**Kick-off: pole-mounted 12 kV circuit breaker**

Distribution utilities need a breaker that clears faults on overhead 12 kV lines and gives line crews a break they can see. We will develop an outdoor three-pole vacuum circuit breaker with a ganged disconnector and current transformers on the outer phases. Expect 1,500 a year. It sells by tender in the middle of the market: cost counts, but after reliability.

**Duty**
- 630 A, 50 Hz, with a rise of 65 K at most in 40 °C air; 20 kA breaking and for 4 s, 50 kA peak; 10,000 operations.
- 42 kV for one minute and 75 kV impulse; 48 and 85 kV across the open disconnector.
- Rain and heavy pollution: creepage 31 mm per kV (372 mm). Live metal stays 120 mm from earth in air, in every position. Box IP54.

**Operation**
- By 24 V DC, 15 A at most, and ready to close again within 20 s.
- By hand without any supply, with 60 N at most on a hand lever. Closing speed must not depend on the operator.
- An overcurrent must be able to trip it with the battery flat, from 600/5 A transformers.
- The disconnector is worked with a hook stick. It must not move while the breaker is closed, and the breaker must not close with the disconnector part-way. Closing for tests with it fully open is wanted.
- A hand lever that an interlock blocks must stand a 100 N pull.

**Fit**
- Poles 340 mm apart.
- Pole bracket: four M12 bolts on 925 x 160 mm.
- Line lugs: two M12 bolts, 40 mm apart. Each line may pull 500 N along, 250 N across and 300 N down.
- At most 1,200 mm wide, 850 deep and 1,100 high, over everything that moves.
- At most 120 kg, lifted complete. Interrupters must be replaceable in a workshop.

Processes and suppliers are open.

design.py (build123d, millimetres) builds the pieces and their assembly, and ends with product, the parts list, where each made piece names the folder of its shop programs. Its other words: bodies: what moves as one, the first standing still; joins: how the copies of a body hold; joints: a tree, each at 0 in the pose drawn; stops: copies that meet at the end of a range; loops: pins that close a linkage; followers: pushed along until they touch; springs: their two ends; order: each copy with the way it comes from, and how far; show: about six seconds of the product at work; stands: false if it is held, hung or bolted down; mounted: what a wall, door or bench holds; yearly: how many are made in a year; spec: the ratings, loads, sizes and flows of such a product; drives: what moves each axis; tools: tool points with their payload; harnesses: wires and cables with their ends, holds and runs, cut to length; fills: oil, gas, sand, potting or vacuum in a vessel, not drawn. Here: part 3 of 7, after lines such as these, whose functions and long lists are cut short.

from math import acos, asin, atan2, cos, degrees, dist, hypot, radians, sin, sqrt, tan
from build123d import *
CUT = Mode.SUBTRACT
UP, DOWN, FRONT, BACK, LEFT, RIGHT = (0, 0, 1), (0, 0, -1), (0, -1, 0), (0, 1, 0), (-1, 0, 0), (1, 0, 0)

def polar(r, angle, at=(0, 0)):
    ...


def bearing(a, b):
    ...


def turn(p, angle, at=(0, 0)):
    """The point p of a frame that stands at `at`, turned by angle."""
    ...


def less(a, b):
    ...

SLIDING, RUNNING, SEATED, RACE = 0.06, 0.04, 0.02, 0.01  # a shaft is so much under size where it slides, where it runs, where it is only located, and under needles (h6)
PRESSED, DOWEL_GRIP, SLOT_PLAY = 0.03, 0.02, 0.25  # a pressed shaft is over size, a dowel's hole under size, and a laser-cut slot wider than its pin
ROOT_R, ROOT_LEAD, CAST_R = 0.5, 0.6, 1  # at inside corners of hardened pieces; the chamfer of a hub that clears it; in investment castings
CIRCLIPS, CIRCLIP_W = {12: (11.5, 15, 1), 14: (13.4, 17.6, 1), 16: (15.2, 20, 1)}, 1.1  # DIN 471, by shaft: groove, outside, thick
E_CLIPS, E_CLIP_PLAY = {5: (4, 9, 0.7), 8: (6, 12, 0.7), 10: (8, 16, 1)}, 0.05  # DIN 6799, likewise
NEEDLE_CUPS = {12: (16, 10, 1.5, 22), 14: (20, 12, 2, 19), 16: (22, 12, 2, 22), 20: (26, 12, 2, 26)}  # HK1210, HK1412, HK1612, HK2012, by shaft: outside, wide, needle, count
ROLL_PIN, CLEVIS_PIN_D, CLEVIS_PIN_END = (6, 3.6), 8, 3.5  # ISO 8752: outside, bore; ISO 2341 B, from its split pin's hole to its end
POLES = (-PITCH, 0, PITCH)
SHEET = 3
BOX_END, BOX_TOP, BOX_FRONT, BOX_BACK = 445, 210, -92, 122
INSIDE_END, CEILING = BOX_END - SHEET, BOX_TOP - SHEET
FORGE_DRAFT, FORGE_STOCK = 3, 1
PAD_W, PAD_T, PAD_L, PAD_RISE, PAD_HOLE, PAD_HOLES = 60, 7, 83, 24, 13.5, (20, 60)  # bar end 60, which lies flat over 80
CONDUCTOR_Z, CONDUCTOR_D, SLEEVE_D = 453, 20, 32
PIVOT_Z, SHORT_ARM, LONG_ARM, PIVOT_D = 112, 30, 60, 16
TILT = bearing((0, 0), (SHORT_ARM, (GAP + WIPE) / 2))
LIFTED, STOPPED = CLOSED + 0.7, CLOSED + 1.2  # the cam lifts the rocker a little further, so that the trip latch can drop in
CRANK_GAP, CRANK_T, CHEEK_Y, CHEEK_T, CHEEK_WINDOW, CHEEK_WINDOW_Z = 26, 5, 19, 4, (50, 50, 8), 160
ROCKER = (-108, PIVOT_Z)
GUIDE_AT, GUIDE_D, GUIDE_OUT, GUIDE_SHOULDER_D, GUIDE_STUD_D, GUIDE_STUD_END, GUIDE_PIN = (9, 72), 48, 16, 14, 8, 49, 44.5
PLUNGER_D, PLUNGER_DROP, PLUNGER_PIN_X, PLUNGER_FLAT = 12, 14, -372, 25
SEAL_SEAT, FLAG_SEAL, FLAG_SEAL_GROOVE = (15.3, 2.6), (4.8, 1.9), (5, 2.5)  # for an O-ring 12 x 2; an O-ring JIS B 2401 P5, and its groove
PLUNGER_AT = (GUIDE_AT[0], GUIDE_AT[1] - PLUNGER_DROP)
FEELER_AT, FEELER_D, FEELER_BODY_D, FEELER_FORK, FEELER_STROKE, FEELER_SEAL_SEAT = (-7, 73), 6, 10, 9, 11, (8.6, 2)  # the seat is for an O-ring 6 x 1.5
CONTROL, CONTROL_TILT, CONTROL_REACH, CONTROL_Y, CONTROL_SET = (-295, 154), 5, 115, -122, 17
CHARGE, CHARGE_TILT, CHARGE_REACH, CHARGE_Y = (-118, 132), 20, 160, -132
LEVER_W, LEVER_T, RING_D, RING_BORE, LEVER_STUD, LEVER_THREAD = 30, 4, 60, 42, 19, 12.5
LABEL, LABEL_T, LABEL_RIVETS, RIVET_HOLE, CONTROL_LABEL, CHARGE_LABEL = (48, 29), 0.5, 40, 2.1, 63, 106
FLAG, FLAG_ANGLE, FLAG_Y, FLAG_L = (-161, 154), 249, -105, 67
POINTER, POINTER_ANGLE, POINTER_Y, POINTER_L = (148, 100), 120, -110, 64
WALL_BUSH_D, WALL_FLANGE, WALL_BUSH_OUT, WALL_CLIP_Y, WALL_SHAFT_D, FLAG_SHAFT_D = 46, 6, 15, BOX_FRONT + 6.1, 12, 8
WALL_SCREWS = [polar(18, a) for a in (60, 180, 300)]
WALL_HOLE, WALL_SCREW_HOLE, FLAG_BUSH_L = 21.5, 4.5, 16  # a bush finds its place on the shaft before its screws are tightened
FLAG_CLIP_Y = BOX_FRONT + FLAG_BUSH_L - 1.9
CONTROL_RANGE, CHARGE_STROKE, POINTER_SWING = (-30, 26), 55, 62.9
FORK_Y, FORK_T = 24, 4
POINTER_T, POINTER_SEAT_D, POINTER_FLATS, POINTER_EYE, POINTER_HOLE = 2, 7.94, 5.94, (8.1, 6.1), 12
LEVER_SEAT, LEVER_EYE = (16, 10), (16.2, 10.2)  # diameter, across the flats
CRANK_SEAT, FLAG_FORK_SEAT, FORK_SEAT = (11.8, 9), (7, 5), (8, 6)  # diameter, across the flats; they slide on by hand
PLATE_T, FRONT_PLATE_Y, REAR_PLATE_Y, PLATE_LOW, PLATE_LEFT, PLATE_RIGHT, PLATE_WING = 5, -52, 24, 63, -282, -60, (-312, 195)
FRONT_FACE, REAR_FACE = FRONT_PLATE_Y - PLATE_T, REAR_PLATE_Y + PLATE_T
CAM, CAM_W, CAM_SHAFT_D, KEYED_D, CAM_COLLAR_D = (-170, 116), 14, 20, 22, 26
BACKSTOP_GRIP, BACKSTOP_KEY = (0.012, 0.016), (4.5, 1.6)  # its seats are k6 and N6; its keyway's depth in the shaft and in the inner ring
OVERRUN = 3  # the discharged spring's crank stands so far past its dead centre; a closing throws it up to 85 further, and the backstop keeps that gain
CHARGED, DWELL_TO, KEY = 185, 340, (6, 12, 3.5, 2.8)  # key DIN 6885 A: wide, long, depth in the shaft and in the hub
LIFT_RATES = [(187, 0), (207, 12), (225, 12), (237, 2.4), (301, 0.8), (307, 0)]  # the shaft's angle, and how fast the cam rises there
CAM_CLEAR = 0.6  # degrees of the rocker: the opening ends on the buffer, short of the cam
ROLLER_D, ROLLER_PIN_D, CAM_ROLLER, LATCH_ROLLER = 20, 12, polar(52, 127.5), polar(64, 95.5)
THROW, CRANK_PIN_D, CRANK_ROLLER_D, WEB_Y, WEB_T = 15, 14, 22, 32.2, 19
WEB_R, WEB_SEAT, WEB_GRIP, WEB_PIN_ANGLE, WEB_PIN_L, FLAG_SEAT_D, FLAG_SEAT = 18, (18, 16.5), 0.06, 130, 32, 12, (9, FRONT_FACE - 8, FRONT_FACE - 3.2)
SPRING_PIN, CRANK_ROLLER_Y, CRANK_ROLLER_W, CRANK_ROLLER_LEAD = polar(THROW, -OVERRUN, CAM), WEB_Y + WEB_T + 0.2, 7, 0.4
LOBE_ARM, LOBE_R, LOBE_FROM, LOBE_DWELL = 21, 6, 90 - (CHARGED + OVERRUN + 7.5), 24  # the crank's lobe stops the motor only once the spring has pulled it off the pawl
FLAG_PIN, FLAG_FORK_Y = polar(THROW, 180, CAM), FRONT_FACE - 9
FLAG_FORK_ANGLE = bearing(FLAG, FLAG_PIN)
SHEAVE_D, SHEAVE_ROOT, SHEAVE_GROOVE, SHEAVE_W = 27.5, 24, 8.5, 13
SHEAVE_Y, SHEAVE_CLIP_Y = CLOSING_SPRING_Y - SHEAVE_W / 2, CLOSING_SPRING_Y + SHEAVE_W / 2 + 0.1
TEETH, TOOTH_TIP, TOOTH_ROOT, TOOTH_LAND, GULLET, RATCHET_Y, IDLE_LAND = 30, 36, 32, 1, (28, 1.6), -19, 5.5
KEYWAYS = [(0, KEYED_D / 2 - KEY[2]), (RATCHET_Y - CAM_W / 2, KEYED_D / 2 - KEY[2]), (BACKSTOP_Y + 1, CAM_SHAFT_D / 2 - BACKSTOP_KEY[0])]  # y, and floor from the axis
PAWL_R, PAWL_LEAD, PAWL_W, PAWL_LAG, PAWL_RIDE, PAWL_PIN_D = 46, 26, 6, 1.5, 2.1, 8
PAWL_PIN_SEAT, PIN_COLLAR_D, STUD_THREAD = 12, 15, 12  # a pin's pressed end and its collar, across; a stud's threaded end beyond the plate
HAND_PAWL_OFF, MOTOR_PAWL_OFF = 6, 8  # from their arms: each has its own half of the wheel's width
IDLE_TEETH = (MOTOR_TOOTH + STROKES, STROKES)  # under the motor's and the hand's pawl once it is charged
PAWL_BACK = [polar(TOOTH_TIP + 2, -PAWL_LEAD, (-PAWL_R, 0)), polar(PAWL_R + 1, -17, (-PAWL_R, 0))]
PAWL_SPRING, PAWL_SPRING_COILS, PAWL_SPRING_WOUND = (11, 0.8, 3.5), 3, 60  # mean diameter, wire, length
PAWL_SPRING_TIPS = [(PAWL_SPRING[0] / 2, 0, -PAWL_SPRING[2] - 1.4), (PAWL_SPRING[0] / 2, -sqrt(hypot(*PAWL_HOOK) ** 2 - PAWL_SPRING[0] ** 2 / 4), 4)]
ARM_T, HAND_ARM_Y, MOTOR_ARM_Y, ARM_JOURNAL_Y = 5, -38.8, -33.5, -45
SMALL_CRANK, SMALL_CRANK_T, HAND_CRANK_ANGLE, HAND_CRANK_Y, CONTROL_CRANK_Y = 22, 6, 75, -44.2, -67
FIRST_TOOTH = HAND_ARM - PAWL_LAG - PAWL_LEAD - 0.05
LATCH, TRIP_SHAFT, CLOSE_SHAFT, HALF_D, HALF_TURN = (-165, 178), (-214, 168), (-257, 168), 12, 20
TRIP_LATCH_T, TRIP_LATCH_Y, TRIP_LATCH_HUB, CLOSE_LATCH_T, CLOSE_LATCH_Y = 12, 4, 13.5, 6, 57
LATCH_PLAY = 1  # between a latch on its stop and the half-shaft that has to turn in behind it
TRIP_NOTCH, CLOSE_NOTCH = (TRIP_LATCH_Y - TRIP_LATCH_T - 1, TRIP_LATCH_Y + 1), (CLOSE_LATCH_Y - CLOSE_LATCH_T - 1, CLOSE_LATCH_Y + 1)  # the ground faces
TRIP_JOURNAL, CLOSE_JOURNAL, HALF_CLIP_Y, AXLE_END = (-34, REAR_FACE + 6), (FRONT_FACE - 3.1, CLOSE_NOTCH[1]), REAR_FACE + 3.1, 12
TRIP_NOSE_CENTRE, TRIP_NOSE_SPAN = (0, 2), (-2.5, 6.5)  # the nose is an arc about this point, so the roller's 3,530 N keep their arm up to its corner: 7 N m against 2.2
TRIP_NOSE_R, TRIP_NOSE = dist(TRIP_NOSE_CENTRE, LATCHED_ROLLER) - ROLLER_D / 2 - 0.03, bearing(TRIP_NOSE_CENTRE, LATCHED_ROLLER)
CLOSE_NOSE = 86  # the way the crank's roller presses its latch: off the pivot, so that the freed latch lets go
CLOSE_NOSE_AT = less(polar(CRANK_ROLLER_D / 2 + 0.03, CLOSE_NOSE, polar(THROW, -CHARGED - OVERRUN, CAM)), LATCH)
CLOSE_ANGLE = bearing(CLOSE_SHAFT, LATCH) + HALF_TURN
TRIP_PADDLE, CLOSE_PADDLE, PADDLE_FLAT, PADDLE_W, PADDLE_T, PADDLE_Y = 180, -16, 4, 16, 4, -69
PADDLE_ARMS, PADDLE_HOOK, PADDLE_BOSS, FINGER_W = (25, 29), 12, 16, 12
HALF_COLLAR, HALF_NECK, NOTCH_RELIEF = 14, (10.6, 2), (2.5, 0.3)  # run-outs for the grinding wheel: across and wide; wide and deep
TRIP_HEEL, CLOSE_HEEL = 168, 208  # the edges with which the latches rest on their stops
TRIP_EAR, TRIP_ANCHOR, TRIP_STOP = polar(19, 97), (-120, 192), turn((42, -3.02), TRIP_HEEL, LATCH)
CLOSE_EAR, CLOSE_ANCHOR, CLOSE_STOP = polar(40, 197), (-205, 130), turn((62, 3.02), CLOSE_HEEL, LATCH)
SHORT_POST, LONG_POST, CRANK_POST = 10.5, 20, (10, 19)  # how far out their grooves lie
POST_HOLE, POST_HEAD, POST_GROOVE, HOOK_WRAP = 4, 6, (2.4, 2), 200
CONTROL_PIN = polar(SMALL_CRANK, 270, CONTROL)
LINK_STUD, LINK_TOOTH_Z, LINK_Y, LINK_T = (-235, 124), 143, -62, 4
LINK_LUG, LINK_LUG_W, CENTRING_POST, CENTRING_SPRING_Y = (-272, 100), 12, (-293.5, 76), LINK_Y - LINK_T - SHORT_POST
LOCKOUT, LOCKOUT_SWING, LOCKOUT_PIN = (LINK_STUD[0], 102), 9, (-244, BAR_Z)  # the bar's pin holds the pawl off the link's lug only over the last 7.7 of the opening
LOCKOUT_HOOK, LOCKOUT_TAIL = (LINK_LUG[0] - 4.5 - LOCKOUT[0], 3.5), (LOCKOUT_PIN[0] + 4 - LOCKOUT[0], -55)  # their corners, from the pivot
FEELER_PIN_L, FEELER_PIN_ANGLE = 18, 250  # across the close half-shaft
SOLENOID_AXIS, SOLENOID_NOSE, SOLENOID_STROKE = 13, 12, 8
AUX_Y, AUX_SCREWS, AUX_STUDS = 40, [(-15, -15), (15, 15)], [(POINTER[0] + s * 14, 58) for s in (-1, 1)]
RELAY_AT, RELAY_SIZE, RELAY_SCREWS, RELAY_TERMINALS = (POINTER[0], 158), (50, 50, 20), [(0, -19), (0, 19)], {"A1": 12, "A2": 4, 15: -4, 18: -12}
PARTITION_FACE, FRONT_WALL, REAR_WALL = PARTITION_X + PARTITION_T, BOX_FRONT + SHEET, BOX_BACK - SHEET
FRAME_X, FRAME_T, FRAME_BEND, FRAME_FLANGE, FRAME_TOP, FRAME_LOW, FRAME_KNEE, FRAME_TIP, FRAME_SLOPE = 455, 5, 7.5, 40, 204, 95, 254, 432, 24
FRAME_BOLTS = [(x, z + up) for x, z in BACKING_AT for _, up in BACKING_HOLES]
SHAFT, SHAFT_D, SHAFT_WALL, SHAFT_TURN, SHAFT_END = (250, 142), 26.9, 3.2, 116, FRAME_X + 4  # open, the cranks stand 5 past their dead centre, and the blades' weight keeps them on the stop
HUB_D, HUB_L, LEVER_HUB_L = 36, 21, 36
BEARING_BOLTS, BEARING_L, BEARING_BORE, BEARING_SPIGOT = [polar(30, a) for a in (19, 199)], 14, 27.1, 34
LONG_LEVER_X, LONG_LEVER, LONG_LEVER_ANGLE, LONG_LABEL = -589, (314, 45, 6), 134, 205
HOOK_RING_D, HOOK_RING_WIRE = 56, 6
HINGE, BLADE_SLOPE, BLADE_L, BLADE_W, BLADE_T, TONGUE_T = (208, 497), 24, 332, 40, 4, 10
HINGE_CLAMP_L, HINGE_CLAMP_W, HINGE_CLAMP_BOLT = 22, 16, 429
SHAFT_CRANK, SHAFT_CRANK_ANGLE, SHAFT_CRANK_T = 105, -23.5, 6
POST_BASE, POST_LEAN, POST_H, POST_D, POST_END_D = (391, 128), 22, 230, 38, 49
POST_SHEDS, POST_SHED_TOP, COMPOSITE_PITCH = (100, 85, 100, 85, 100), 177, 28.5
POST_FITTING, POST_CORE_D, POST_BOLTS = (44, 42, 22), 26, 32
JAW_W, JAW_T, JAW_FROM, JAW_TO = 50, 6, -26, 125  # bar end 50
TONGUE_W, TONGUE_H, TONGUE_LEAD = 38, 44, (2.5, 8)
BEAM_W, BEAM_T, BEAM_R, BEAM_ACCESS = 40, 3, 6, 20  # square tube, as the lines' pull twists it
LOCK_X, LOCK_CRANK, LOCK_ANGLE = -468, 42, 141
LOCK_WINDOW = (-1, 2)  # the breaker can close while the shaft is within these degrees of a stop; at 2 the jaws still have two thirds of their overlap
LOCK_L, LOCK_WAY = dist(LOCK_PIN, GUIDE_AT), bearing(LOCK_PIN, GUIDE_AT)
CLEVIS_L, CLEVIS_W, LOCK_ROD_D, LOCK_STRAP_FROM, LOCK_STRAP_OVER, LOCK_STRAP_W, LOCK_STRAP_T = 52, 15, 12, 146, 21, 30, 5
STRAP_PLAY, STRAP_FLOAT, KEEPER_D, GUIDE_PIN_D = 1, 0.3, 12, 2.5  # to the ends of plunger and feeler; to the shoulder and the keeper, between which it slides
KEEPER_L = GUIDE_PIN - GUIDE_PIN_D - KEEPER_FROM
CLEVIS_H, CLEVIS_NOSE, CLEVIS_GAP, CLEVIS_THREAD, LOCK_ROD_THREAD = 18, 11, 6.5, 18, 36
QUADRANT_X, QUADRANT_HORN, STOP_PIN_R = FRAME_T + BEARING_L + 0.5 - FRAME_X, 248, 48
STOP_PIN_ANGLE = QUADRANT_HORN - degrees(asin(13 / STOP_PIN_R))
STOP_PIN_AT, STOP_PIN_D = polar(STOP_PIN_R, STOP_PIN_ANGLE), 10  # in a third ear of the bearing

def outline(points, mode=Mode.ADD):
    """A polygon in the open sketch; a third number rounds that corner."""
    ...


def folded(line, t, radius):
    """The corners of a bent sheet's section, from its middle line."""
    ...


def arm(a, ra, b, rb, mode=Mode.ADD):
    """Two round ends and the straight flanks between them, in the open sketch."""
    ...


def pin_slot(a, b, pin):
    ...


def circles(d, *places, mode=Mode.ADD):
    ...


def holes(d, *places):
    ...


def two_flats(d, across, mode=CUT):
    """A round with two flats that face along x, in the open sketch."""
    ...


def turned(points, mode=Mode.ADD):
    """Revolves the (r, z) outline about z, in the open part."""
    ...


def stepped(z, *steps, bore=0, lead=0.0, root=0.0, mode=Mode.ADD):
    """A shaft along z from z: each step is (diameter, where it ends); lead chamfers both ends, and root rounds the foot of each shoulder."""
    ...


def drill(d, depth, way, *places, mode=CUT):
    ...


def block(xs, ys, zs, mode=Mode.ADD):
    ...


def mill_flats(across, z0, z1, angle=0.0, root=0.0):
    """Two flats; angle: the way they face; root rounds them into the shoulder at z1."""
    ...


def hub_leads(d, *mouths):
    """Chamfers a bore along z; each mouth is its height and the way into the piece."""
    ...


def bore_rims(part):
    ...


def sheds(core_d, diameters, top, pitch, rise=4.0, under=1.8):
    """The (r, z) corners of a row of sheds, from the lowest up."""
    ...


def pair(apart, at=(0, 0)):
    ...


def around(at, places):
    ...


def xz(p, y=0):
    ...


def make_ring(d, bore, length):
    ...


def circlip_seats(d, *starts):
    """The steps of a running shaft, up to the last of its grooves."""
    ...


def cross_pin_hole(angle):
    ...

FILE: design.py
def make_cam_shaft():
    """Like the mechanism's other shafts, it lies along z at its place across the box."""
    across, start, shoulder = *FLAG_SEAT[:2], FLAG_SEAT[2] + ROOT_R
    race, seat = CAM_SHAFT_D - RACE, KEYED_D + PRESSED
    with BuildPart() as shaft:
        stepped(start, (FLAG_SEAT_D + PRESSED, shoulder), (CAM_SHAFT_D + BACKSTOP_GRIP[0], ARM_JOURNAL_Y), (KEYED_D - RUNNING, RATCHET_Y - CAM_W), (seat, RATCHET_Y),
                (CAM_COLLAR_D, -CAM_W / 2), (seat, CAM_W / 2), (race, WEB_Y), (WEB_SEAT[0] + WEB_GRIP, WEB_Y + WEB_SEAT[1] - ROOT_R), lead=0.5, root=ROOT_R)
        mill_flats(across + PRESSED, start, shoulder, root=ROOT_R)
        cross_pin_hole(WEB_PIN_ANGLE)
        for y, floor in KEYWAYS:
            with BuildPart(mode=CUT) as slot:
                with BuildSketch(Plane.YZ.offset(floor)):
                    with Locations((0, y)):
                        SlotOverall(KEY[1], KEY[0], rotation=90)
                extrude(amount=KEY[0])
                fillet(slot.edges().group_by(Axis.X)[0], ROOT_R)
    return shaft.part


def keyway(bore=KEYED_D, deep=KEY[3]):
    x, y = bore / 2 + deep, KEY[0] / 2
    return [(0, -y), (x, -y, ROOT_R), (x, y, ROOT_R), (0, y)]


def keyed_bore():
    holes(KEYED_D)
    outline(keyway(), CUT)


def rocker_angle(shaft_angle):
    """Quick over the gap, for 0.65 m/s, and slow over the wipe, where the closing spring gives 1.3 times the torque that the contact and opening springs take.
    During the dwell the trip latch drops in and its half-shaft turns behind it."""
    def lift(angle):
        stretches = [(min(max(angle - a, 0), b - a), rate, (next_rate - rate) / (b - a)) for (a, rate), (b, next_rate) in zip(LIFT_RATES, LIFT_RATES[1:])]
        return sum(run * (rate + gain * run / 2) for run, rate, gain in stretches)
    return (LIFTED + CAM_CLEAR) * lift(shaft_angle) / lift(DWELL_TO) - CAM_CLEAR


def cam_point(shaft_angle):
    """Where the cam touches its roller."""
    def roller(angle):
        return turn(less(turn(CAM_ROLLER, TILT - rocker_angle(angle), ROCKER), CAM), angle)
    return polar(ROLLER_D / 2 + 0.01, bearing(roller(shaft_angle - 0.01), roller(shaft_angle + 0.01)) + 90, roller(shaft_angle))


def make_cam():
    lift_from, lift_to = LIFT_RATES[0][0], LIFT_RATES[-1][0]
    flank = [cam_point(angle) for angle in range(lift_from, lift_to + 1, 2)]
    heel = polar(hypot(*flank[0]), 21)
    with BuildPart() as cam:
        with BuildSketch() as disc:
            with BuildLine():
                Spline(*flank)
                ThreePointArc(flank[-1], cam_point((lift_to + DWELL_TO) / 2), cam_point(DWELL_TO))
                Line(cam_point(DWELL_TO), heel)
                ThreePointArc(heel, cam_point(90), flank[0])
            make_face()
            fillet(disc.vertices().sort_by_distance(heel)[0], 6.5)
            keyed_bore()
        extrude(amount=CAM_W)
        hub_leads(KEYED_D, (0, 1), (CAM_W, -1))
    return cam.part


def tooth_space(k):
    """The wedge behind the k-th tooth: out along that tooth's face, the gullet, and out over the next tip."""
    a = FIRST_TOOTH + k * 360 / TEETH
    gullet, next_tip = polar(GULLET[0], a), polar(TOOTH_TIP, a + 360 / TEETH - TOOTH_LAND)
    return [polar(TOOTH_TIP, a, gullet), (*gullet, GULLET[1]), polar(TOOTH_TIP, bearing(gullet, next_tip), gullet)]


def make_ratchet():
    """On each driving pawl's half one space is left uncut: there the pawl idles, and can't force the charged spring against its latch."""
    with BuildPart() as ratchet:
        with BuildSketch():
            Circle(TOOTH_TIP)
            for k in set(range(TEETH)) - set(IDLE_TEETH):
                outline(tooth_space(k), CUT)
            keyed_bore()
        extrude(amount=CAM_W)
        hub_leads(KEYED_D, (0, 1), (CAM_W, -1))
        for k, floor, way in zip(IDLE_TEETH, (IDLE_LAND, CAM_W - IDLE_LAND), (UP, DOWN)):
            with BuildPart(mode=CUT) as half_space:
                with BuildSketch(Plane.XY.offset(floor)):
                    outline(tooth_space(k))
                extrude(amount=CAM_W - IDLE_LAND, dir=way)
                fillet(half_space.edges().filter_by_position(Axis.Z, floor - ROOT_R, floor + ROOT_R), ROOT_R)
    return ratchet.part


def make_pawl():
    """Its nose bears on a tooth's face, and its belly on the next tooth's tip."""
    wheel = (-PAWL_R, 0)
    tip, rest = polar(TOOTH_ROOT + 0.1, -PAWL_LEAD, wheel), polar(TOOTH_TIP + 0.03, 360 / TEETH - TOOTH_LAND - PAWL_LEAD, wheel)
    with BuildPart() as pawl:
        with BuildSketch() as side:
            Circle(8.5)
            outline([tip, PAWL_BACK[0], (*PAWL_BACK[1], 8), (4.5, -5), polar(18, bearing(tip, rest), tip)])
            fillet([v for v in side.vertices().group_by(SortBy.DISTANCE)[0] if v.Y < -1], 2)
            holes(PAWL_PIN_D)
        extrude(amount=PAWL_W)
    return pawl.part


def make_pawl_spring():
    """One end stands in the pin's collar, and the other hooks over the pawl's back."""
    (d, wire, length), (foot, hook) = PAWL_SPRING, PAWL_SPRING_TIPS
    with BuildPart() as spring:
        stepped(-length, (d + wire, 0), bore=d - wire)
        drill(wire - 0.02, length, UP, foot, mode=Mode.ADD)
        with BuildLine() as leg:
            FilletPolyline((d / 2, 0, -wire / 2), (*hook[:2], -wire / 2), hook, radius=1.5 * wire)
        with BuildSketch(Plane.XZ):
            circles(wire - 0.02, (d / 2, -wire / 2))
        sweep(path=leg.wire())
    return spring.part


def clip_journal(start, wide):
    end, (groove, _, thick) = start + wide + 0.2, E_CLIPS[PAWL_PIN_D]
    return [(PAWL_PIN_D - RUNNING, end), (groove, end + thick + E_CLIP_PLAY), (PAWL_PIN_D - RUNNING, end + 2)]


def stud_foot():
    """Where a stud starts, and its steps through the front plate: thread M8, undercut and pilot."""
    return [-PLATE_T - STUD_THREAD, (8, -PLATE_T - 1), (6.2, 1 - PLATE_T), (PAWL_PIN_D - SEATED, 0)]


def make_pawl_pin(shoulder=HAND_PAWL_OFF, foot=(-ARM_T, (PAWL_PIN_SEAT + PRESSED, 0))):
    collar = shoulder - PAWL_SPRING[2]
    with BuildPart() as pin:
        stepped(*foot, (PIN_COLLAR_D, collar), (9.2, shoulder), *clip_journal(shoulder, PAWL_W), lead=0.3)
        drill(1, 1.5, DOWN, (PAWL_SPRING[0] / 2, 0, collar))
    return pin.part


def make_motor_pawl_pin():
    return make_pawl_pin(MOTOR_PAWL_OFF)


def make_pawl_stud():
    return make_pawl_pin(MOTOR_ARM_Y + MOTOR_PAWL_OFF - FRONT_PLATE_Y, stud_foot())


def make_link_stud():
    shoulder = FRONT_FACE - LINK_Y - 0.1
    with BuildPart() as stud:
        stepped(*stud_foot(), (PIN_COLLAR_D, shoulder), *clip_journal(shoulder, LINK_T), lead=0.3)
    return stud.part


def post_head(groove_at):
    neck, wide = POST_GROOVE
    return [(POST_HEAD, groove_at - wide / 2), (neck, groove_at + wide / 2), (POST_HEAD, groove_at + wide / 2 + 1.5)]


def make_spring_post(groove_at):
    """Pressed in up to its shoulder, at z = 0; a spring's hook lies under its head."""
    with BuildPart() as post:
        stepped(-PLATE_T, (POST_HOLE + PRESSED, 0), *post_head(groove_at), lead=0.3)
    return post.part


def make_crank_post():
    d, groove_at = CRANK_POST
    with BuildPart() as post:
        stepped(0, (d + PRESSED, groove_at - 5), *post_head(groove_at), lead=0.3)
    return post.part


def make_pawl_arm():
    with BuildPart() as lever:
        with BuildSketch():
            arm((0, 0), 16, (82, 0), 10)
            pin_slot((61, 0), (82, 0), 10)
            holes(KEYED_D)
            holes(PAWL_PIN_SEAT, (PAWL_R, 0))
        extrude(amount=ARM_T)
    return lever.part


def make_small_crank():
    with BuildPart() as crank:
        with BuildSketch():
            arm((0, 0), 11, (SMALL_CRANK, 0), 9)
            two_flats(*CRANK_SEAT)
            holes(10, (SMALL_CRANK, 0))
        extrude(amount=SMALL_CRANK_T)
    return crank.part


def make_spring_crank(stock=0):
    """Along z at its place, like its shaft. stock: what the casting has more on pin and seat."""
    face, end, r = WEB_Y + WEB_T + stock, SHEAVE_CLIP_Y + 3 + stock, (CRANK_PIN_D - RACE) / 2 + stock
    with BuildPart() as pin:
        turned([(0, WEB_Y), (CRANK_PIN_D / 2 + 1.5, WEB_Y), (CRANK_PIN_D / 2 + 1.5, face), (r, face, ROOT_R), (r, end), (0, end)])
    with BuildPart() as crank:
        with BuildSketch(Plane.XY.offset(WEB_Y)):
            arm((0, 0), WEB_R, (THROW, 0), 9)
        extrude(amount=WEB_T - 1)
        with BuildSketch(Plane.XY.offset(WEB_Y)):
            with BuildLine(mode=Mode.PRIVATE):
                dwell = CenterArc((0, 0), LOBE_ARM, LOBE_FROM - LOBE_DWELL, LOBE_DWELL)
            SlotArc(dwell, 2 * LOBE_R)
            for tip in dwell.vertices():
                arm((0, 0), 12, (tip.X, tip.Y), LOBE_R)
        extrude(amount=4)
        fillet(crank.edges().group_by(Axis.Z)[2].filter_by(GeomType.CIRCLE).filter_by(lambda edge: abs(edge.radius - WEB_R) < 0.01), 1)
        with Locations((THROW, 0)):
            add(pin.part)
        if stock:
            core, floor = WEB_SEAT[0] / 2 - 2 * stock, WEB_Y + WEB_SEAT[1] - stock
            turned([(0, WEB_Y), (core, WEB_Y), (core, floor, 1), (0, floor)], CUT)
        else:
            seat, floor = WEB_SEAT[0] / 2, WEB_Y + WEB_SEAT[1]
            turned([(0, WEB_Y), (seat, WEB_Y), (seat, floor, ROOT_R), (0, floor)], CUT)
            hub_leads(WEB_SEAT[0], (WEB_Y, 1))
            with Locations((THROW, 0, SHEAVE_CLIP_Y)):
                add(make_ring(CRANK_ROLLER_D, CIRCLIPS[CRANK_PIN_D][0], CIRCLIP_W), mode=CUT)
            cross_pin_hole(WEB_PIN_ANGLE - OVERRUN)
    return crank.part


def make_crank_roller():
    with BuildPart() as roller:
        stepped(0, (CRANK_ROLLER_D, CRANK_ROLLER_W), bore=CRANK_PIN_D + RUNNING)
        chamfer(bore_rims(roller), CRANK_ROLLER_LEAD)
    return roller.part


def make_crank_spacer():
    return make_ring(CRANK_PIN_D + 4, CRANK_PIN_D + 0.2, SHEAVE_Y - CRANK_ROLLER_Y - CRANK_ROLLER_W - 0.1)


def make_spring_sheave():
    """The closing spring's hook lies in its groove, and turns on needles; its rims just pass through the hook."""
    with BuildPart() as sheave:
        stepped(0, (SHEAVE_D, SHEAVE_W), bore=NEEDLE_CUPS[CRANK_PIN_D][0])
        chamfer(bore_rims(sheave), 0.4)
        with Locations((0, 0, SHEAVE_W / 2)):
            Torus((SHEAVE_ROOT + SHEAVE_GROOVE) / 2, SHEAVE_GROOVE / 2, mode=CUT)
    return sheave.part


def axle_steps(circlip, collar, under_size=RUNNING):
    """From the front plate to the rear one; what turns on it lies between a circlip and a collar."""
    return [(AXLE_END - SEATED, FRONT_PLATE_Y), *circlip_seats(PIVOT_D, circlip - CIRCLIP_W), (PIVOT_D - under_size, collar), (PIVOT_D + 3, REAR_PLATE_Y)]


def make_rocker_shaft():
    with BuildPart() as shaft:
        stepped(FRONT_FACE, *axle_steps(-CHEEK_Y, CHEEK_Y), (AXLE_END - SEATED, REAR_FACE), lead=0.5)
    return shaft.part


def make_latch_shaft():
    a, b = CLOSE_LATCH_Y - CLOSE_LATCH_T - 0.1, CLOSE_LATCH_Y + 0.1
    with BuildPart() as shaft:
        stepped(FRONT_FACE, *axle_steps(TRIP_LATCH_Y - TRIP_LATCH_T - 0.2, TRIP_LATCH_Y + 0.2, RACE), *circlip_seats(AXLE_END, a - CIRCLIP_W, b), (AXLE_END - RUNNING, b + 3), lead=0.5)
        fillet(shaft.edges().filter_by(GeomType.CIRCLE).filter_by_position(Axis.Z, TRIP_LATCH_Y, TRIP_LATCH_Y + 1).sort_by(SortBy.RADIUS)[0], ROOT_R)
    return shaft.part


def latch_sector(half_shaft, start, end):
    """The tail that the half-shaft bars; its rim passes just short of that shaft's axis."""
    r = dist(LATCH, half_shaft) - 0.3
    with BuildSketch() as sector:
        with BuildLine():
            Polyline(polar(r, start), (0, 0), polar(r, end))
            ThreePointArc(polar(r, start), polar(r, (start + end) / 2), polar(r, end))
        make_face()
    add(sector.sketch)


def barred_at(half_shaft, s):
    return bearing(LATCH, half_shaft) % 360 + s * degrees(asin((HALF_D / 2 + LATCH_PLAY) / dist(LATCH, half_shaft)))


def make_trip_latch():
    """Drawn on its stop, behind the closed breaker's roller; it turns on needles."""
    low, high = [polar(TRIP_NOSE_R + 1, TRIP_NOSE + a, TRIP_NOSE_CENTRE) for a in TRIP_NOSE_SPAN]
    with BuildPart() as latch:
        with BuildSketch():
            outline([(0, -TRIP_LATCH_HUB), (8, -11), (22, -4, 10), low, high, (0, TRIP_LATCH_HUB)])
            circles(2 * TRIP_NOSE_R, TRIP_NOSE_CENTRE, mode=Mode.INTERSECT)
            arm((0, 0), TRIP_LATCH_HUB, TRIP_EAR, 6)
            latch_sector(TRIP_SHAFT, TRIP_HEEL, barred_at(TRIP_SHAFT, -1))
            arm((0, 0), TRIP_LATCH_HUB, polar(34, 172), 6)
            holes(NEEDLE_CUPS[PIVOT_D][0])
            holes(POST_HOLE, TRIP_EAR)
        extrude(amount=TRIP_LATCH_T)
    return latch.part


def make_close_latch():
    with BuildPart() as latch:
        with BuildSketch():
            outline([(-10, 3), polar(7, CLOSE_NOSE + 90, CLOSE_NOSE_AT), polar(2.5, CLOSE_NOSE - 90, CLOSE_NOSE_AT), (-15, -32, 12), (9, -5)])
            latch_sector(CLOSE_SHAFT, barred_at(CLOSE_SHAFT, 1), CLOSE_HEEL)
            arm((0, 0), 12, polar(50, 199), 6)
            holes(AXLE_END)
            holes(POST_HOLE, CLOSE_EAR)
        extrude(amount=CLOSE_LATCH_T)
    return latch.part


def notch_room(notch, stock=0):
    """The (x, z) corners of a half-shaft's notch: a ground pad between two cast reliefs."""
    wide, deep = NOTCH_RELIEF
    near, far = [[(HALF_D, z + s * wide), (-deep, z + s * wide, CAST_R), (-deep, z + s * (deep + stock), CAST_R), (stock, z)] for z, s in ((-notch[0], 1), (-notch[1], -1))]
    return near + far[::-1]


def half_shaft(journal, notch, paddle_angle, down, stock, finger_to=None):
    """Lies along -z, so that its section reads as from the front. Coil and release link press on the paddle at its front end.
    stock: what the casting has more on journal and notch."""
    d, (neck, neck_w) = HALF_D - RUNNING + 2 * stock, HALF_NECK
    back, face = -PADDLE_Y - PADDLE_W / 2, PADDLE_W / 2 - PADDLE_Y
    top, tip, finger = [down * y for y in (-PADDLE_ARMS[0], PADDLE_ARMS[1], PADDLE_ARMS[1] - FINGER_W)]
    with BuildPart() as shaft:
        stepped(-journal[1], (d, -HALF_CLIP_Y - CIRCLIP_W), (CIRCLIPS[HALF_D][0] + 2 * stock, -HALF_CLIP_Y), (d, -journal[0] - neck_w), (neck, -journal[0]),
                (HALF_COLLAR, back), (PADDLE_BOSS, face), root=ROOT_R)
        chamfer(shaft.edges().sort_by(Axis.Z)[0], 0.5 + stock)
        with BuildSketch(Plane.XZ):
            outline(notch_room(notch, stock))
        extrude(amount=HALF_D, both=True, mode=CUT)
        with BuildSketch(Plane((0, 0, back), (*polar(1, paddle_angle), 0), UP)) as paddle:
            Circle(PADDLE_BOSS / 2)
            Rectangle(PADDLE_FLAT, PADDLE_BOSS, align=(Align.MIN, Align.CENTER))
            outline([(PADDLE_FLAT, top), (PADDLE_FLAT + PADDLE_T, top), (PADDLE_FLAT + PADDLE_T, tip), (PADDLE_FLAT, tip)])
            fillet([v for v in paddle.vertices() if v.X > 1 and 1 < abs(v.Y) < PADDLE_HOOK], CAST_R)
        extrude(amount=PADDLE_W)
        blade = Plane((*polar(PADDLE_FLAT, paddle_angle), 0), (*polar(1, paddle_angle + 90), 0), (*polar(1, paddle_angle), 0))
        if finger_to:
            with BuildSketch(blade):
                outline([(down * PADDLE_HOOK, back), (finger, back, 2 * CAST_R), (finger, finger_to), (tip, finger_to), (tip, face), (down * PADDLE_HOOK, face)])
            extrude(amount=PADDLE_T, dir=blade.z_dir)
        with BuildSketch(blade):
            circles(3, (down * PADDLE_HOOK, face - 3.5))  # the return spring's hook
        extrude(amount=PADDLE_T, mode=CUT)
    return shaft.part


def make_trip_half_shaft(stock=0):
    """Its finger reaches through the front plate to the overcurrent release."""
    return half_shaft(TRIP_JOURNAL, TRIP_NOTCH, TRIP_PADDLE, 1, stock, -FRONT_PLATE_Y - SOLENOID_AXIS - 4)


def make_close_half_shaft(stock=0):
    """Its cross pin works the feeler."""
    with BuildPart() as shaft:
        add(half_shaft(CLOSE_JOURNAL, CLOSE_NOTCH, CLOSE_PADDLE, -1, stock))
        if not stock:
            angle = FEELER_PIN_ANGLE - CLOSE_ANGLE
            drill(ROLL_PIN[0], HALF_D, (*polar(1, angle), 0), (*polar(-HALF_D / 2, angle), -FEELER_AT[0]))
    return shaft.part


def make_trip_bearing():
    """Pressed into the front plate; it carries the trip half-shaft behind the tip of its finger, where the journal can be ground."""
    shoulder = FRONT_FACE - TRIP_JOURNAL[0] - 0.1
    with BuildPart() as sleeve:
        stepped(shoulder - 9, (17.5, -PLATE_T), (18.04, 0), (24, 3), bore=HALF_D, lead=0.4)
        drill(15, 3 - shoulder, DOWN, (0, 0, 3))
    return sleeve.part

def make_release_link():
    """From the control crank's pin; its tooth stands between the two paddles, its slot ends the lever's travel, and the lockout pawl catches its lug."""
    stud, lug = less(LINK_STUD, CONTROL_PIN), less(LINK_LUG, CONTROL_PIN)
    tooth = (stud[0], LINK_TOOTH_Z - CONTROL_PIN[1])
    ends = [polar(dist(polar(SMALL_CRANK, 270 + a, CONTROL), LINK_STUD) + s * SLOT_PLAY / 2, bearing((0, 0), stud)) for a, s in zip(CONTROL_RANGE, (-1, 1))]
    with BuildPart() as link:
        with BuildSketch():
            arm((0, 0), 10, ends[0], 9)
            arm(stud, 5, (tooth[0], tooth[1] - 2), 5)
            with Locations(tooth):
                SlotOverall(15, 8)
            outline([(lug[0], 0), lug, (lug[0] + LINK_LUG_W, lug[1], 2), (lug[0] + 2 * LINK_LUG_W, 0)])
            pin_slot(*ends, 8)
            holes(10.1)
        extrude(amount=LINK_T)
    return link.part


def make_lockout_pawl():
    """Drawn on its stop, where the centring spring holds it while the breaker is closed: its hook then bars the closing pull of the control lever."""
    (face, high), (edge, low) = LOCKOUT_HOOK, LOCKOUT_TAIL
    post = turn(less(CENTRING_POST, LOCKOUT), -LOCKOUT_SWING)
    with BuildPart() as pawl:
        with BuildSketch():
            Circle(10)
            outline([(0, -high), (face, -high, 1), (face, high), (face - 16, high, 4), (face - 16, -14.5), (0, -14.5)])
            arm((face - 11, -7), 7, post, 6)
            outline([turn(p, -LOCKOUT_SWING) for p in ((edge, 0), (edge, low), (edge + 8, low), (9, 0))])
            holes(PAWL_PIN_D)
            holes(POST_HOLE, post)
        extrude(amount=LINK_T)
    return pawl.part


def make_flag_crank():
    with BuildPart() as crank:
        with BuildSketch():
            arm((0, 0), 11, (-THROW, 0), 6)
            two_flats(FLAG_SEAT_D, FLAG_SEAT[0])
            holes(6 - DOWEL_GRIP, (-THROW, 0))
        extrude(amount=FORK_T)
    return crank.part


def fork(seat, pin, near, far):
    with BuildPart() as lever:
        with BuildSketch():
            Circle(9)
            outline([(0, -8), (far, -8, 2), (far, 8, 2), (0, 8)])
            pin_slot((near, 0), (2 * far, 0), pin)
            two_flats(*seat)
        extrude(amount=FORK_T)
    return lever.part


def make_flag_fork():
    return fork(FLAG_FORK_SEAT, 6, 22, 60)


def make_position_fork():
    return fork(FORK_SEAT, 8, 17, 28)


def make_switch_bracket():
    y, z = AUX_Y - SHEET / 2, CEILING - SHEET / 2
    with BuildPart() as bracket:
        with BuildSketch(Plane.YZ.offset(POINTER[0])):
            outline(folded([(y, POINTER[1] - 24), (y, z), (AUX_STUDS[0][1] + 13, z)], SHEET, SHEET))
        extrude(amount=26, both=True)
        drill(10, SHEET, FRONT, xz(POINTER, AUX_Y))
        drill(4.5, SHEET, FRONT, *[xz(p, AUX_Y) for p in around(POINTER, AUX_SCREWS)])
        drill(4, SHEET, FRONT, *[xz(p, AUX_Y) for p in around(RELAY_AT, RELAY_SCREWS)])
        drill(10, SHEET, DOWN, *[(*p, CEILING) for p in AUX_STUDS])
    return bracket.part


# ---------------------------------------------------------------- front controls
def make_wall_bush():
    with BuildPart() as bush:
        stepped(-6, (20, 0), (WALL_BUSH_D, WALL_FLANGE), (26, WALL_BUSH_OUT), bore=WALL_SHAFT_D, lead=0.8)
        drill(*SEAL_SEAT, DOWN, (0, 0, WALL_BUSH_OUT))
        drill(WALL_SCREW_HOLE, WALL_FLANGE, UP, *[(*p, 0) for p in WALL_SCREWS])
    return bush.part


def wall_journal():
    """The steps of a shaft in its wall bush, from the circlip inside to the collar outside."""
    return [*circlip_seats(WALL_SHAFT_D, -WALL_CLIP_Y - CIRCLIP_W), (WALL_SHAFT_D - RUNNING, WALL_BUSH_OUT - BOX_FRONT + 0.2)]


def lever_shaft(lever_y, crank_y, flats, journal):
    """Runs along z toward the front; flats: the crank's angle less the lever's."""
    with BuildPart() as shaft:
        start, ends = (-journal, [(8 - RUNNING, -crank_y)]) if journal else (-crank_y, [])
        stepped(start, *ends, (CRANK_SEAT[0] - SLIDING, SMALL_CRANK_T - crank_y), *wall_journal(), (20, -lever_y), (LEVER_SEAT[0], LEVER_T - lever_y - 0.2),
                (7.7, LEVER_STUD - LEVER_THREAD - lever_y), (10, LEVER_STUD - lever_y), lead=0.5)
        mill_flats(LEVER_SEAT[1], -lever_y, LEVER_T - lever_y)
        mill_flats(CRANK_SEAT[1] - SLIDING, -crank_y, SMALL_CRANK_T - crank_y, flats)
    return shaft.part


def make_control_shaft():
    return lever_shaft(CONTROL_Y, CONTROL_CRANK_Y, 270 - CONTROL_TILT, FRONT_PLATE_Y + 1)


def make_hand_shaft():
    return lever_shaft(CHARGE_Y, HAND_CRANK_Y, HAND_CRANK_ANGLE - CHARGE_TILT, None)


def make_control_lever():
    z, end = LEVER_T / 2, CONTROL_REACH + RING_D
    with BuildPart() as lever:
        with BuildSketch(Plane.XZ):
            outline(folded([(-end, z + CONTROL_SET), (-35, z + CONTROL_SET), (-20, z), (20, z), (35, z + CONTROL_SET), (end, z + CONTROL_SET)], LEVER_T, LEVER_T))
        extrude(amount=RING_D, both=True)
        with BuildSketch():
            Rectangle(2 * CONTROL_REACH, LEVER_W)
            with Locations(*pair(2 * CONTROL_REACH)):
                Circle(RING_D / 2)
            holes(RING_BORE, *pair(2 * CONTROL_REACH))
            two_flats(*LEVER_EYE)
        extrude(amount=CONTROL_SET + LEVER_T, mode=Mode.INTERSECT)
        drill(RIVET_HOLE, LEVER_T, UP, *[(*p, CONTROL_SET) for at in pair(2 * CONTROL_LABEL) for p in pair(LABEL_RIVETS, at)])
    return lever.part


def make_charging_lever():
    with BuildPart() as lever:
        with BuildSketch():
            arm((0, 0), LEVER_W / 2, (CHARGE_REACH, 0), LEVER_W / 2)
            with Locations((CHARGE_REACH, 0)):
                Circle(RING_D / 2)
            holes(RING_BORE, (CHARGE_REACH, 0))
            holes(RIVET_HOLE, *pair(LABEL_RIVETS, (CHARGE_LABEL, 0)))
            two_flats(*LEVER_EYE)
        extrude(amount=LEVER_T)
    return lever.part


def pointer_seat(y):
    mill_flats(POINTER_FLATS, -y, POINTER_T - y)
    drill(4, POINTER_HOLE, DOWN, (0, 0, POINTER_T - 0.2 - y))


def make_flag_shaft():
    """It runs in one long bush; a clip keeps the fork on its inner end."""
    d, (root, wide), (groove, _, thick) = FLAG_SHAFT_D - RUNNING, FLAG_SEAL_GROOVE, E_CLIPS[FLAG_FORK_SEAT[1]]
    seat, across = [size - SLIDING for size in FLAG_FORK_SEAT]
    with BuildPart() as shaft:
        stepped(-FLAG_FORK_Y - 2.5, (across - RUNNING, -FLAG_FORK_Y - thick - 0.1), (groove, -FLAG_FORK_Y), (seat, FORK_T - FLAG_FORK_Y), (d, -FLAG_CLIP_Y - 0.8),
                (E_CLIPS[FLAG_SHAFT_D][0], -FLAG_CLIP_Y), (d, -FRONT_WALL), (root, wide - FRONT_WALL), (d, 2.2 - BOX_FRONT), (12, -FLAG_Y), (POINTER_SEAT_D, POINTER_T - 0.2 - FLAG_Y), lead=0.3)
        pointer_seat(FLAG_Y)
        mill_flats(across, -FLAG_FORK_Y, FORK_T - FLAG_FORK_Y, FLAG_FORK_ANGLE - FLAG_ANGLE)
    return shaft.part


def make_pointer_shaft():
    with BuildPart() as shaft:
        stepped(FORK_Y, (FORK_SEAT[0] - SLIDING, FORK_Y + FORK_T), *wall_journal(), (20, -POINTER_Y), (POINTER_SEAT_D, POINTER_T - 0.2 - POINTER_Y), lead=0.3)
        pointer_seat(POINTER_Y)
        mill_flats(FORK_SEAT[1] - SLIDING, FORK_Y, FORK_Y + FORK_T)
        drill(4, POINTER_HOLE, UP, (0, 0, FORK_Y))
    return shaft.part


def make_charge_pointer():
    with BuildPart() as pointer:
        with BuildSketch():
            arm((0, 0), 13, (FLAG_L - 15, 0), 3)
            outline([(FLAG_L - 16, -6.5), (FLAG_L + 1, 0, 0.8), (FLAG_L - 16, 6.5)])
            two_flats(*POINTER_EYE)
        extrude(amount=POINTER_T)
    return pointer.part


def make_position_pointer():
    with BuildPart() as pointer:
        with BuildSketch():
            arm((0, 0), 17, (POINTER_L - 14, 0), 3.5)
            outline([(POINTER_L - 16, -6.5), (POINTER_L + 2, 0, 1.2), (POINTER_L - 16, 6.5)])
            two_flats(*POINTER_EYE)
        extrude(amount=POINTER_T)
    return pointer.part


# ---------------------------------------------------------------- disconnector
def make_left_side_plate():
    bend = FRAME_BEND + FRAME_T
    knee = (FRAME_KNEE - bend * tan(radians(FRAME_SLOPE / 2)), FRAME_TOP - bend)
    edge = [(BOX_BACK + bend, FRAME_LOW), (BOX_BACK + bend, knee[1]), knee, (FRAME_TIP, knee[1] - (FRAME_TIP - knee[0]) * tan(radians(FRAME_SLOPE)))]
    with BuildPart() as plate:
        with BuildSketch():
            outline([*edge, (FRAME_TIP, FRAME_LOW + 4, 3)])
            holes(BEARING_SPIGOT + 0.3, SHAFT)
            holes(6.6, *around(SHAFT, BEARING_BOLTS))
        extrude(amount=FRAME_T)
        for a, b in zip(edge, edge[1:]):
            way = bearing(a, b)
            with BuildSketch(Plane((*polar(0.5, way, a), 0), x_dir=(*polar(1, way + 90), 0), z_dir=(*polar(1, way), 0))):
                outline(folded([(-1, FRAME_T / 2), (bend - FRAME_T / 2, FRAME_T / 2), (bend - FRAME_T / 2, FRAME_FLANGE)], FRAME_T, FRAME_BEND))
            extrude(amount=dist(a, b) - 1)
        drill(11, FRAME_T, RIGHT, *[(BOX_BACK, z, FRAME_X - x) for x, z in FRAME_BOLTS if x > 0])
    return plate.part


def make_right_side_plate():
    with BuildPart() as plate:
        add(make_left_side_plate())
        mirror(about=Plane.XY, mode=Mode.REPLACE)
    return plate.part


def make_cross_beam():
    """The holes in its underside pass a socket to the posts' bolts, and drain it."""
    bolts = [p for x in POLES for p in pair(POST_BOLTS, (x, 0))]
    with BuildPart() as beam:
        with BuildSketch(Plane.YZ):
            with Locations((0, -BEAM_W / 2)):
                RectangleRounded(BEAM_W, BEAM_W, BEAM_R)
                RectangleRounded(BEAM_W - 2 * BEAM_T, BEAM_W - 2 * BEAM_T, BEAM_R - BEAM_T, mode=CUT)
        extrude(amount=FRAME_X - FRAME_T, both=True)
        drill(9, BEAM_T, DOWN, *[(*p, 0) for p in bolts])
        drill(BEAM_ACCESS, BEAM_T, UP, *[(*p, -BEAM_W) for p in bolts])
    return beam.part


def make_bearing_forging():
    """The dies part at the flange's seat."""
    with BuildPart() as forging:
        with BuildSketch(Plane.XY.offset(-FORGE_STOCK)):
            for ear in BEARING_BOLTS:
                arm((0, 0), 22, ear, 8.5)
            arm((0, 0), 22, STOP_PIN_AT, 9)
            arm(BEARING_BOLTS[1], 8.5, STOP_PIN_AT, 9)
        extrude(amount=BEARING_L + FORGE_STOCK, taper=FORGE_DRAFT)
        r = BEARING_SPIGOT / 2 + FORGE_STOCK
        turned([(0, -FRAME_T - FORGE_STOCK), (r + 0.2, -FRAME_T - FORGE_STOCK, 1), (r + 0.6, -FORGE_STOCK, 2), (r + 3, -FORGE_STOCK), (r + 3, 0), (0, 0)])
    return forging.part


def make_shaft_bearing():
    with BuildPart() as housing:
        add(make_bearing_forging())
        stepped(-FRAME_T, (BEARING_SPIGOT, 0), (3 * STOP_PIN_R, BEARING_L), mode=Mode.INTERSECT)
        drill(BEARING_BORE, FRAME_T + BEARING_L, UP, (0, 0, -FRAME_T))
        drill(6, BEARING_L, UP, *[(*p, 0) for p in BEARING_BOLTS])
        drill(STOP_PIN_D - DOWEL_GRIP, BEARING_L, UP, (*STOP_PIN_AT, 0))
    return housing.part


HUBS = [(x + TONGUE_T / 2 + SHAFT_CRANK_T, HUB_L) for x in POLES] + [(QUADRANT_X + SHAFT_CRANK_T, HUB_L), (LOCK_X - SHAFT_CRANK_T / 2 - HUB_L, HUB_L)]
HUBS += [(-QUADRANT_X - HUB_L, HUB_L), (LONG_LEVER_X + LONG_LEVER[2], LEVER_HUB_L)]  # a bare hub and the quadrant locate the shaft between its bearings
HUB_PINS = [x + length - HUB_L / 2 for x, length in HUBS]


def make_disconnector_shaft():
    with BuildPart() as shaft:
        stepped(HUBS[-1][0] + 1, (SHAFT_D, SHAFT_END), bore=SHAFT_D - 2 * SHAFT_WALL)
        drill(6, HUB_D, RIGHT, *[(-HUB_D / 2, 0, x) for x in HUB_PINS])
    return shaft.part


def make_shaft_plug():
    """Keeps the rain out of the shaft"""
    with BuildPart() as plug:
        stepped(-12, (SHAFT_D - 2 * SHAFT_WALL + 0.08, 0), (SHAFT_D, 4), lead=1)
        drill(17, 12, UP, (0, 0, -12))
    return plug.part


def make_shaft_hub(length=HUB_L):
    with BuildPart() as hub:
        stepped(0, (HUB_D, length), bore=27, lead=0.8)
        drill(6, HUB_D, RIGHT, (-HUB_D / 2, 0, length - HUB_L / 2))
    return hub.part


def make_lever_hub():
    return make_shaft_hub(LEVER_HUB_L)


def make_shaft_crank(reach=SHAFT_CRANK, boss=22):
    with BuildPart() as crank:
        with BuildSketch():
            arm((0, 0), boss, (reach, 0), 10)
            holes(27.2)
            holes(8.1, (reach, 0))
        extrude(amount=SHAFT_CRANK_T)
    return crank.part


def make_interlock_crank():
    return make_shaft_crank(LOCK_CRANK, 19)


def make_stop_quadrant():
    """Its two horns meet the stop pin, closed and open."""
    horns = (QUADRANT_HORN, 2 * STOP_PIN_ANGLE - QUADRANT_HORN - SHAFT_TURN)
    with BuildPart() as quadrant:
        with BuildSketch():
            Circle(24)
            for angle, reach in zip(horns, (51, 47)):
                arm((0, 0), 8, polar(reach, angle), 8)
            holes(27.2)
        extrude(amount=SHAFT_CRANK_T)
    return quadrant.part


def make_long_lever():
    reach, wide, t = LONG_LEVER
    with BuildPart() as lever:
        with BuildSketch():
            Rectangle(2 * (reach - 18), wide)
            holes(HOOK_RING_D, *pair(2 * reach))
            holes(RIVET_HOLE, *[p for at in pair(2 * LONG_LABEL) for p in pair(LABEL_RIVETS, at)])
        extrude(amount=t)
    return lever.part


def make_hook_ring():
    with BuildPart() as ring:
        Torus((HOOK_RING_D - HOOK_RING_WIRE) / 2, HOOK_RING_WIRE / 2)
    return ring.part


def make_clevis():
    with BuildPart() as clevis:
        with BuildSketch():
            outline([(-CLEVIS_NOSE, -CLEVIS_H / 2, 3), (CLEVIS_L, -CLEVIS_H / 2), (CLEVIS_L, CLEVIS_H / 2), (-CLEVIS_NOSE, CLEVIS_H / 2, 3)])
            holes(8.1)
        extrude(amount=CLEVIS_W / 2, both=True)
        block((-CLEVIS_NOSE, CLEVIS_L - CLEVIS_THREAD), (-CLEVIS_H, CLEVIS_H), (-CLEVIS_GAP / 2, CLEVIS_GAP / 2), CUT)
        drill(10, CLEVIS_THREAD, LEFT, (CLEVIS_L, 0, 0))
    return clevis.part


def make_interlock_rod():
    with BuildPart() as rod:
        stepped(CLEVIS_L - 16, (10, CLEVIS_L - 13 + LOCK_ROD_THREAD), (LOCK_ROD_D, LOCK_STRAP_FROM + 16), lead=0.6)
    return rod.part


def on_strap(p, shaft_turn):
    """Where a point of the box's end lies on the interlock strap, with the disconnector's shaft turned so far."""
    pin = polar(LOCK_CRANK, LOCK_ANGLE + shaft_turn, SHAFT)
    return turn(less(p, pin), -bearing(pin, GUIDE_AT))


def make_interlock_strap():
    """Its window faces the feeler, and its notch the plunger, only while the blades are home or fully open; in between it bars both."""
    w, nearest, end, (past, short) = LOCK_STRAP_W / 2, dist(SHAFT, GUIDE_AT) - LOCK_CRANK, LOCK_L + LOCK_STRAP_OVER, LOCK_WINDOW
    slot, notch, window = GUIDE_STUD_D / 2 + 0.1, PLUNGER_D / 2 + 0.5, FEELER_D / 2 + 0.5
    with BuildPart() as strap:
        with BuildSketch():
            outline([(LOCK_STRAP_FROM, -w, 8), (end, -w, 5), (end, w, 6), (LOCK_STRAP_FROM, w, 8)])
            with Locations((LOCK_STRAP_FROM, 0)):
                Rectangle(32, LOCK_ROD_D, mode=CUT)
            arm((nearest - 14, 0), slot, on_strap(GUIDE_AT, SHAFT_TURN - 2 * past), slot, CUT)
            arm(on_strap(PLUNGER_AT, short), notch, on_strap(PLUNGER_AT, past), notch, CUT)  # the crank passes its dead centre, so one notch serves both ends
            for a, b in (LOCK_WINDOW, (SHAFT_TURN - short, SHAFT_TURN - past)):
                arm(on_strap(FEELER_AT, a), window, on_strap(FEELER_AT, b), window, CUT)
        extrude(amount=LOCK_STRAP_T / 2, both=True)
    return strap.part


def make_strap_keeper():
    """Screwed on to the guide's stud as far as the thread goes; the split pin keeps it from coming off."""
    return make_ring(KEEPER_D, GUIDE_STUD_D, KEEPER_L)


def make_post_fitting():
    d, length, socket = POST_FITTING
    with BuildPart() as fitting:
        stepped(0, (d, length))
        drill(POST_CORE_D, socket, DOWN, (0, 0, length))
        drill(8, 18, UP, *[(*p, 0) for p in pair(POST_BOLTS)])
    return fitting.part


def make_post_core():
    floor = POST_FITTING[1] - POST_FITTING[2]
    with BuildPart() as core:
        stepped(floor, (POST_CORE_D, POST_H - floor))
    return core.part


def make_post_sheds():
    r, end, fitting, core, length = POST_D / 2, POST_END_D / 2, POST_FITTING[0] / 2, POST_CORE_D / 2, POST_FITTING[1]
    with BuildPart() as housing:
        turned([(fitting, 12), (end, 12, 1.5), (end, length + 3, 2), (r, length + 7, 2), *sheds(POST_D, POST_SHEDS, POST_SHED_TOP, COMPOSITE_PITCH, 6, 1.5)[:-1],
                (end, POST_SHED_TOP + 6, 2), (end, POST_H - 7, 1.5), (fitting, POST_H - 7), (fitting, POST_H - length), (core, POST_H - length), (core, length), (fitting, length)])
    return housing.part


def make_jaw():
    with BuildPart() as jaw:
        with BuildSketch():
            outline([(-JAW_W / 2, JAW_FROM, 10), (JAW_W / 2, JAW_FROM, 10), (JAW_W / 2, JAW_TO, 3), (-JAW_W / 2, JAW_TO, 3)])
            Rectangle(TONGUE_T + 0.2, TONGUE_W + 0.2, mode=CUT)  # the tongue is brazed in
            holes(9, *pair(POST_BOLTS))
            holes(PAD_HOLE, *[(0, JAW_TO - back) for back in PAD_HOLES])
        extrude(amount=JAW_T)
    return jaw.part


def tongue_section():
    side = [(TONGUE_T / 2, -JAW_T), (TONGUE_T / 2, TONGUE_H - TONGUE_LEAD[1]), (TONGUE_T / 2 - TONGUE_LEAD[0], TONGUE_H)]
    return side + [(-x, z) for x, z in side[::-1]]


def make_jaw_tongue():
    with BuildPart() as tongue:
        with BuildSketch(Plane.XZ):
            outline(tongue_section())
        extrude(amount=TONGUE_W / 2, both=True)
    return tongue.part


def make_hinge_forging():
    """The dies part in the middle of its tongue."""
    high, low, half = HINGE[1] - CONDUCTOR_Z, HINGE_CLAMP_BOLT - CONDUCTOR_Z - 9, HINGE_CLAMP_L / 2
    with BuildPart() as forging:
        with BuildSketch():
            Circle(SLEEVE_D / 2)
            Rectangle(HINGE_CLAMP_W, -2 * low, align=(Align.CENTER, Align.MAX))
        extrude(amount=HINGE_CLAMP_L, both=True)
        with BuildSketch(Plane.YZ):
            outline([(low, -half, 3), (high, -half), (high, half), (low, half, 3)])
        extrude(amount=SLEEVE_D, taper=FORGE_DRAFT, mode=Mode.INTERSECT)
        with BuildSketch(Plane.YZ):
            arm((0, 0), 7.5, (high, 0), 17)
        extrude(amount=TONGUE_T / 2 + FORGE_STOCK, taper=FORGE_DRAFT)
        mirror(about=Plane.YZ)
    return forging.part
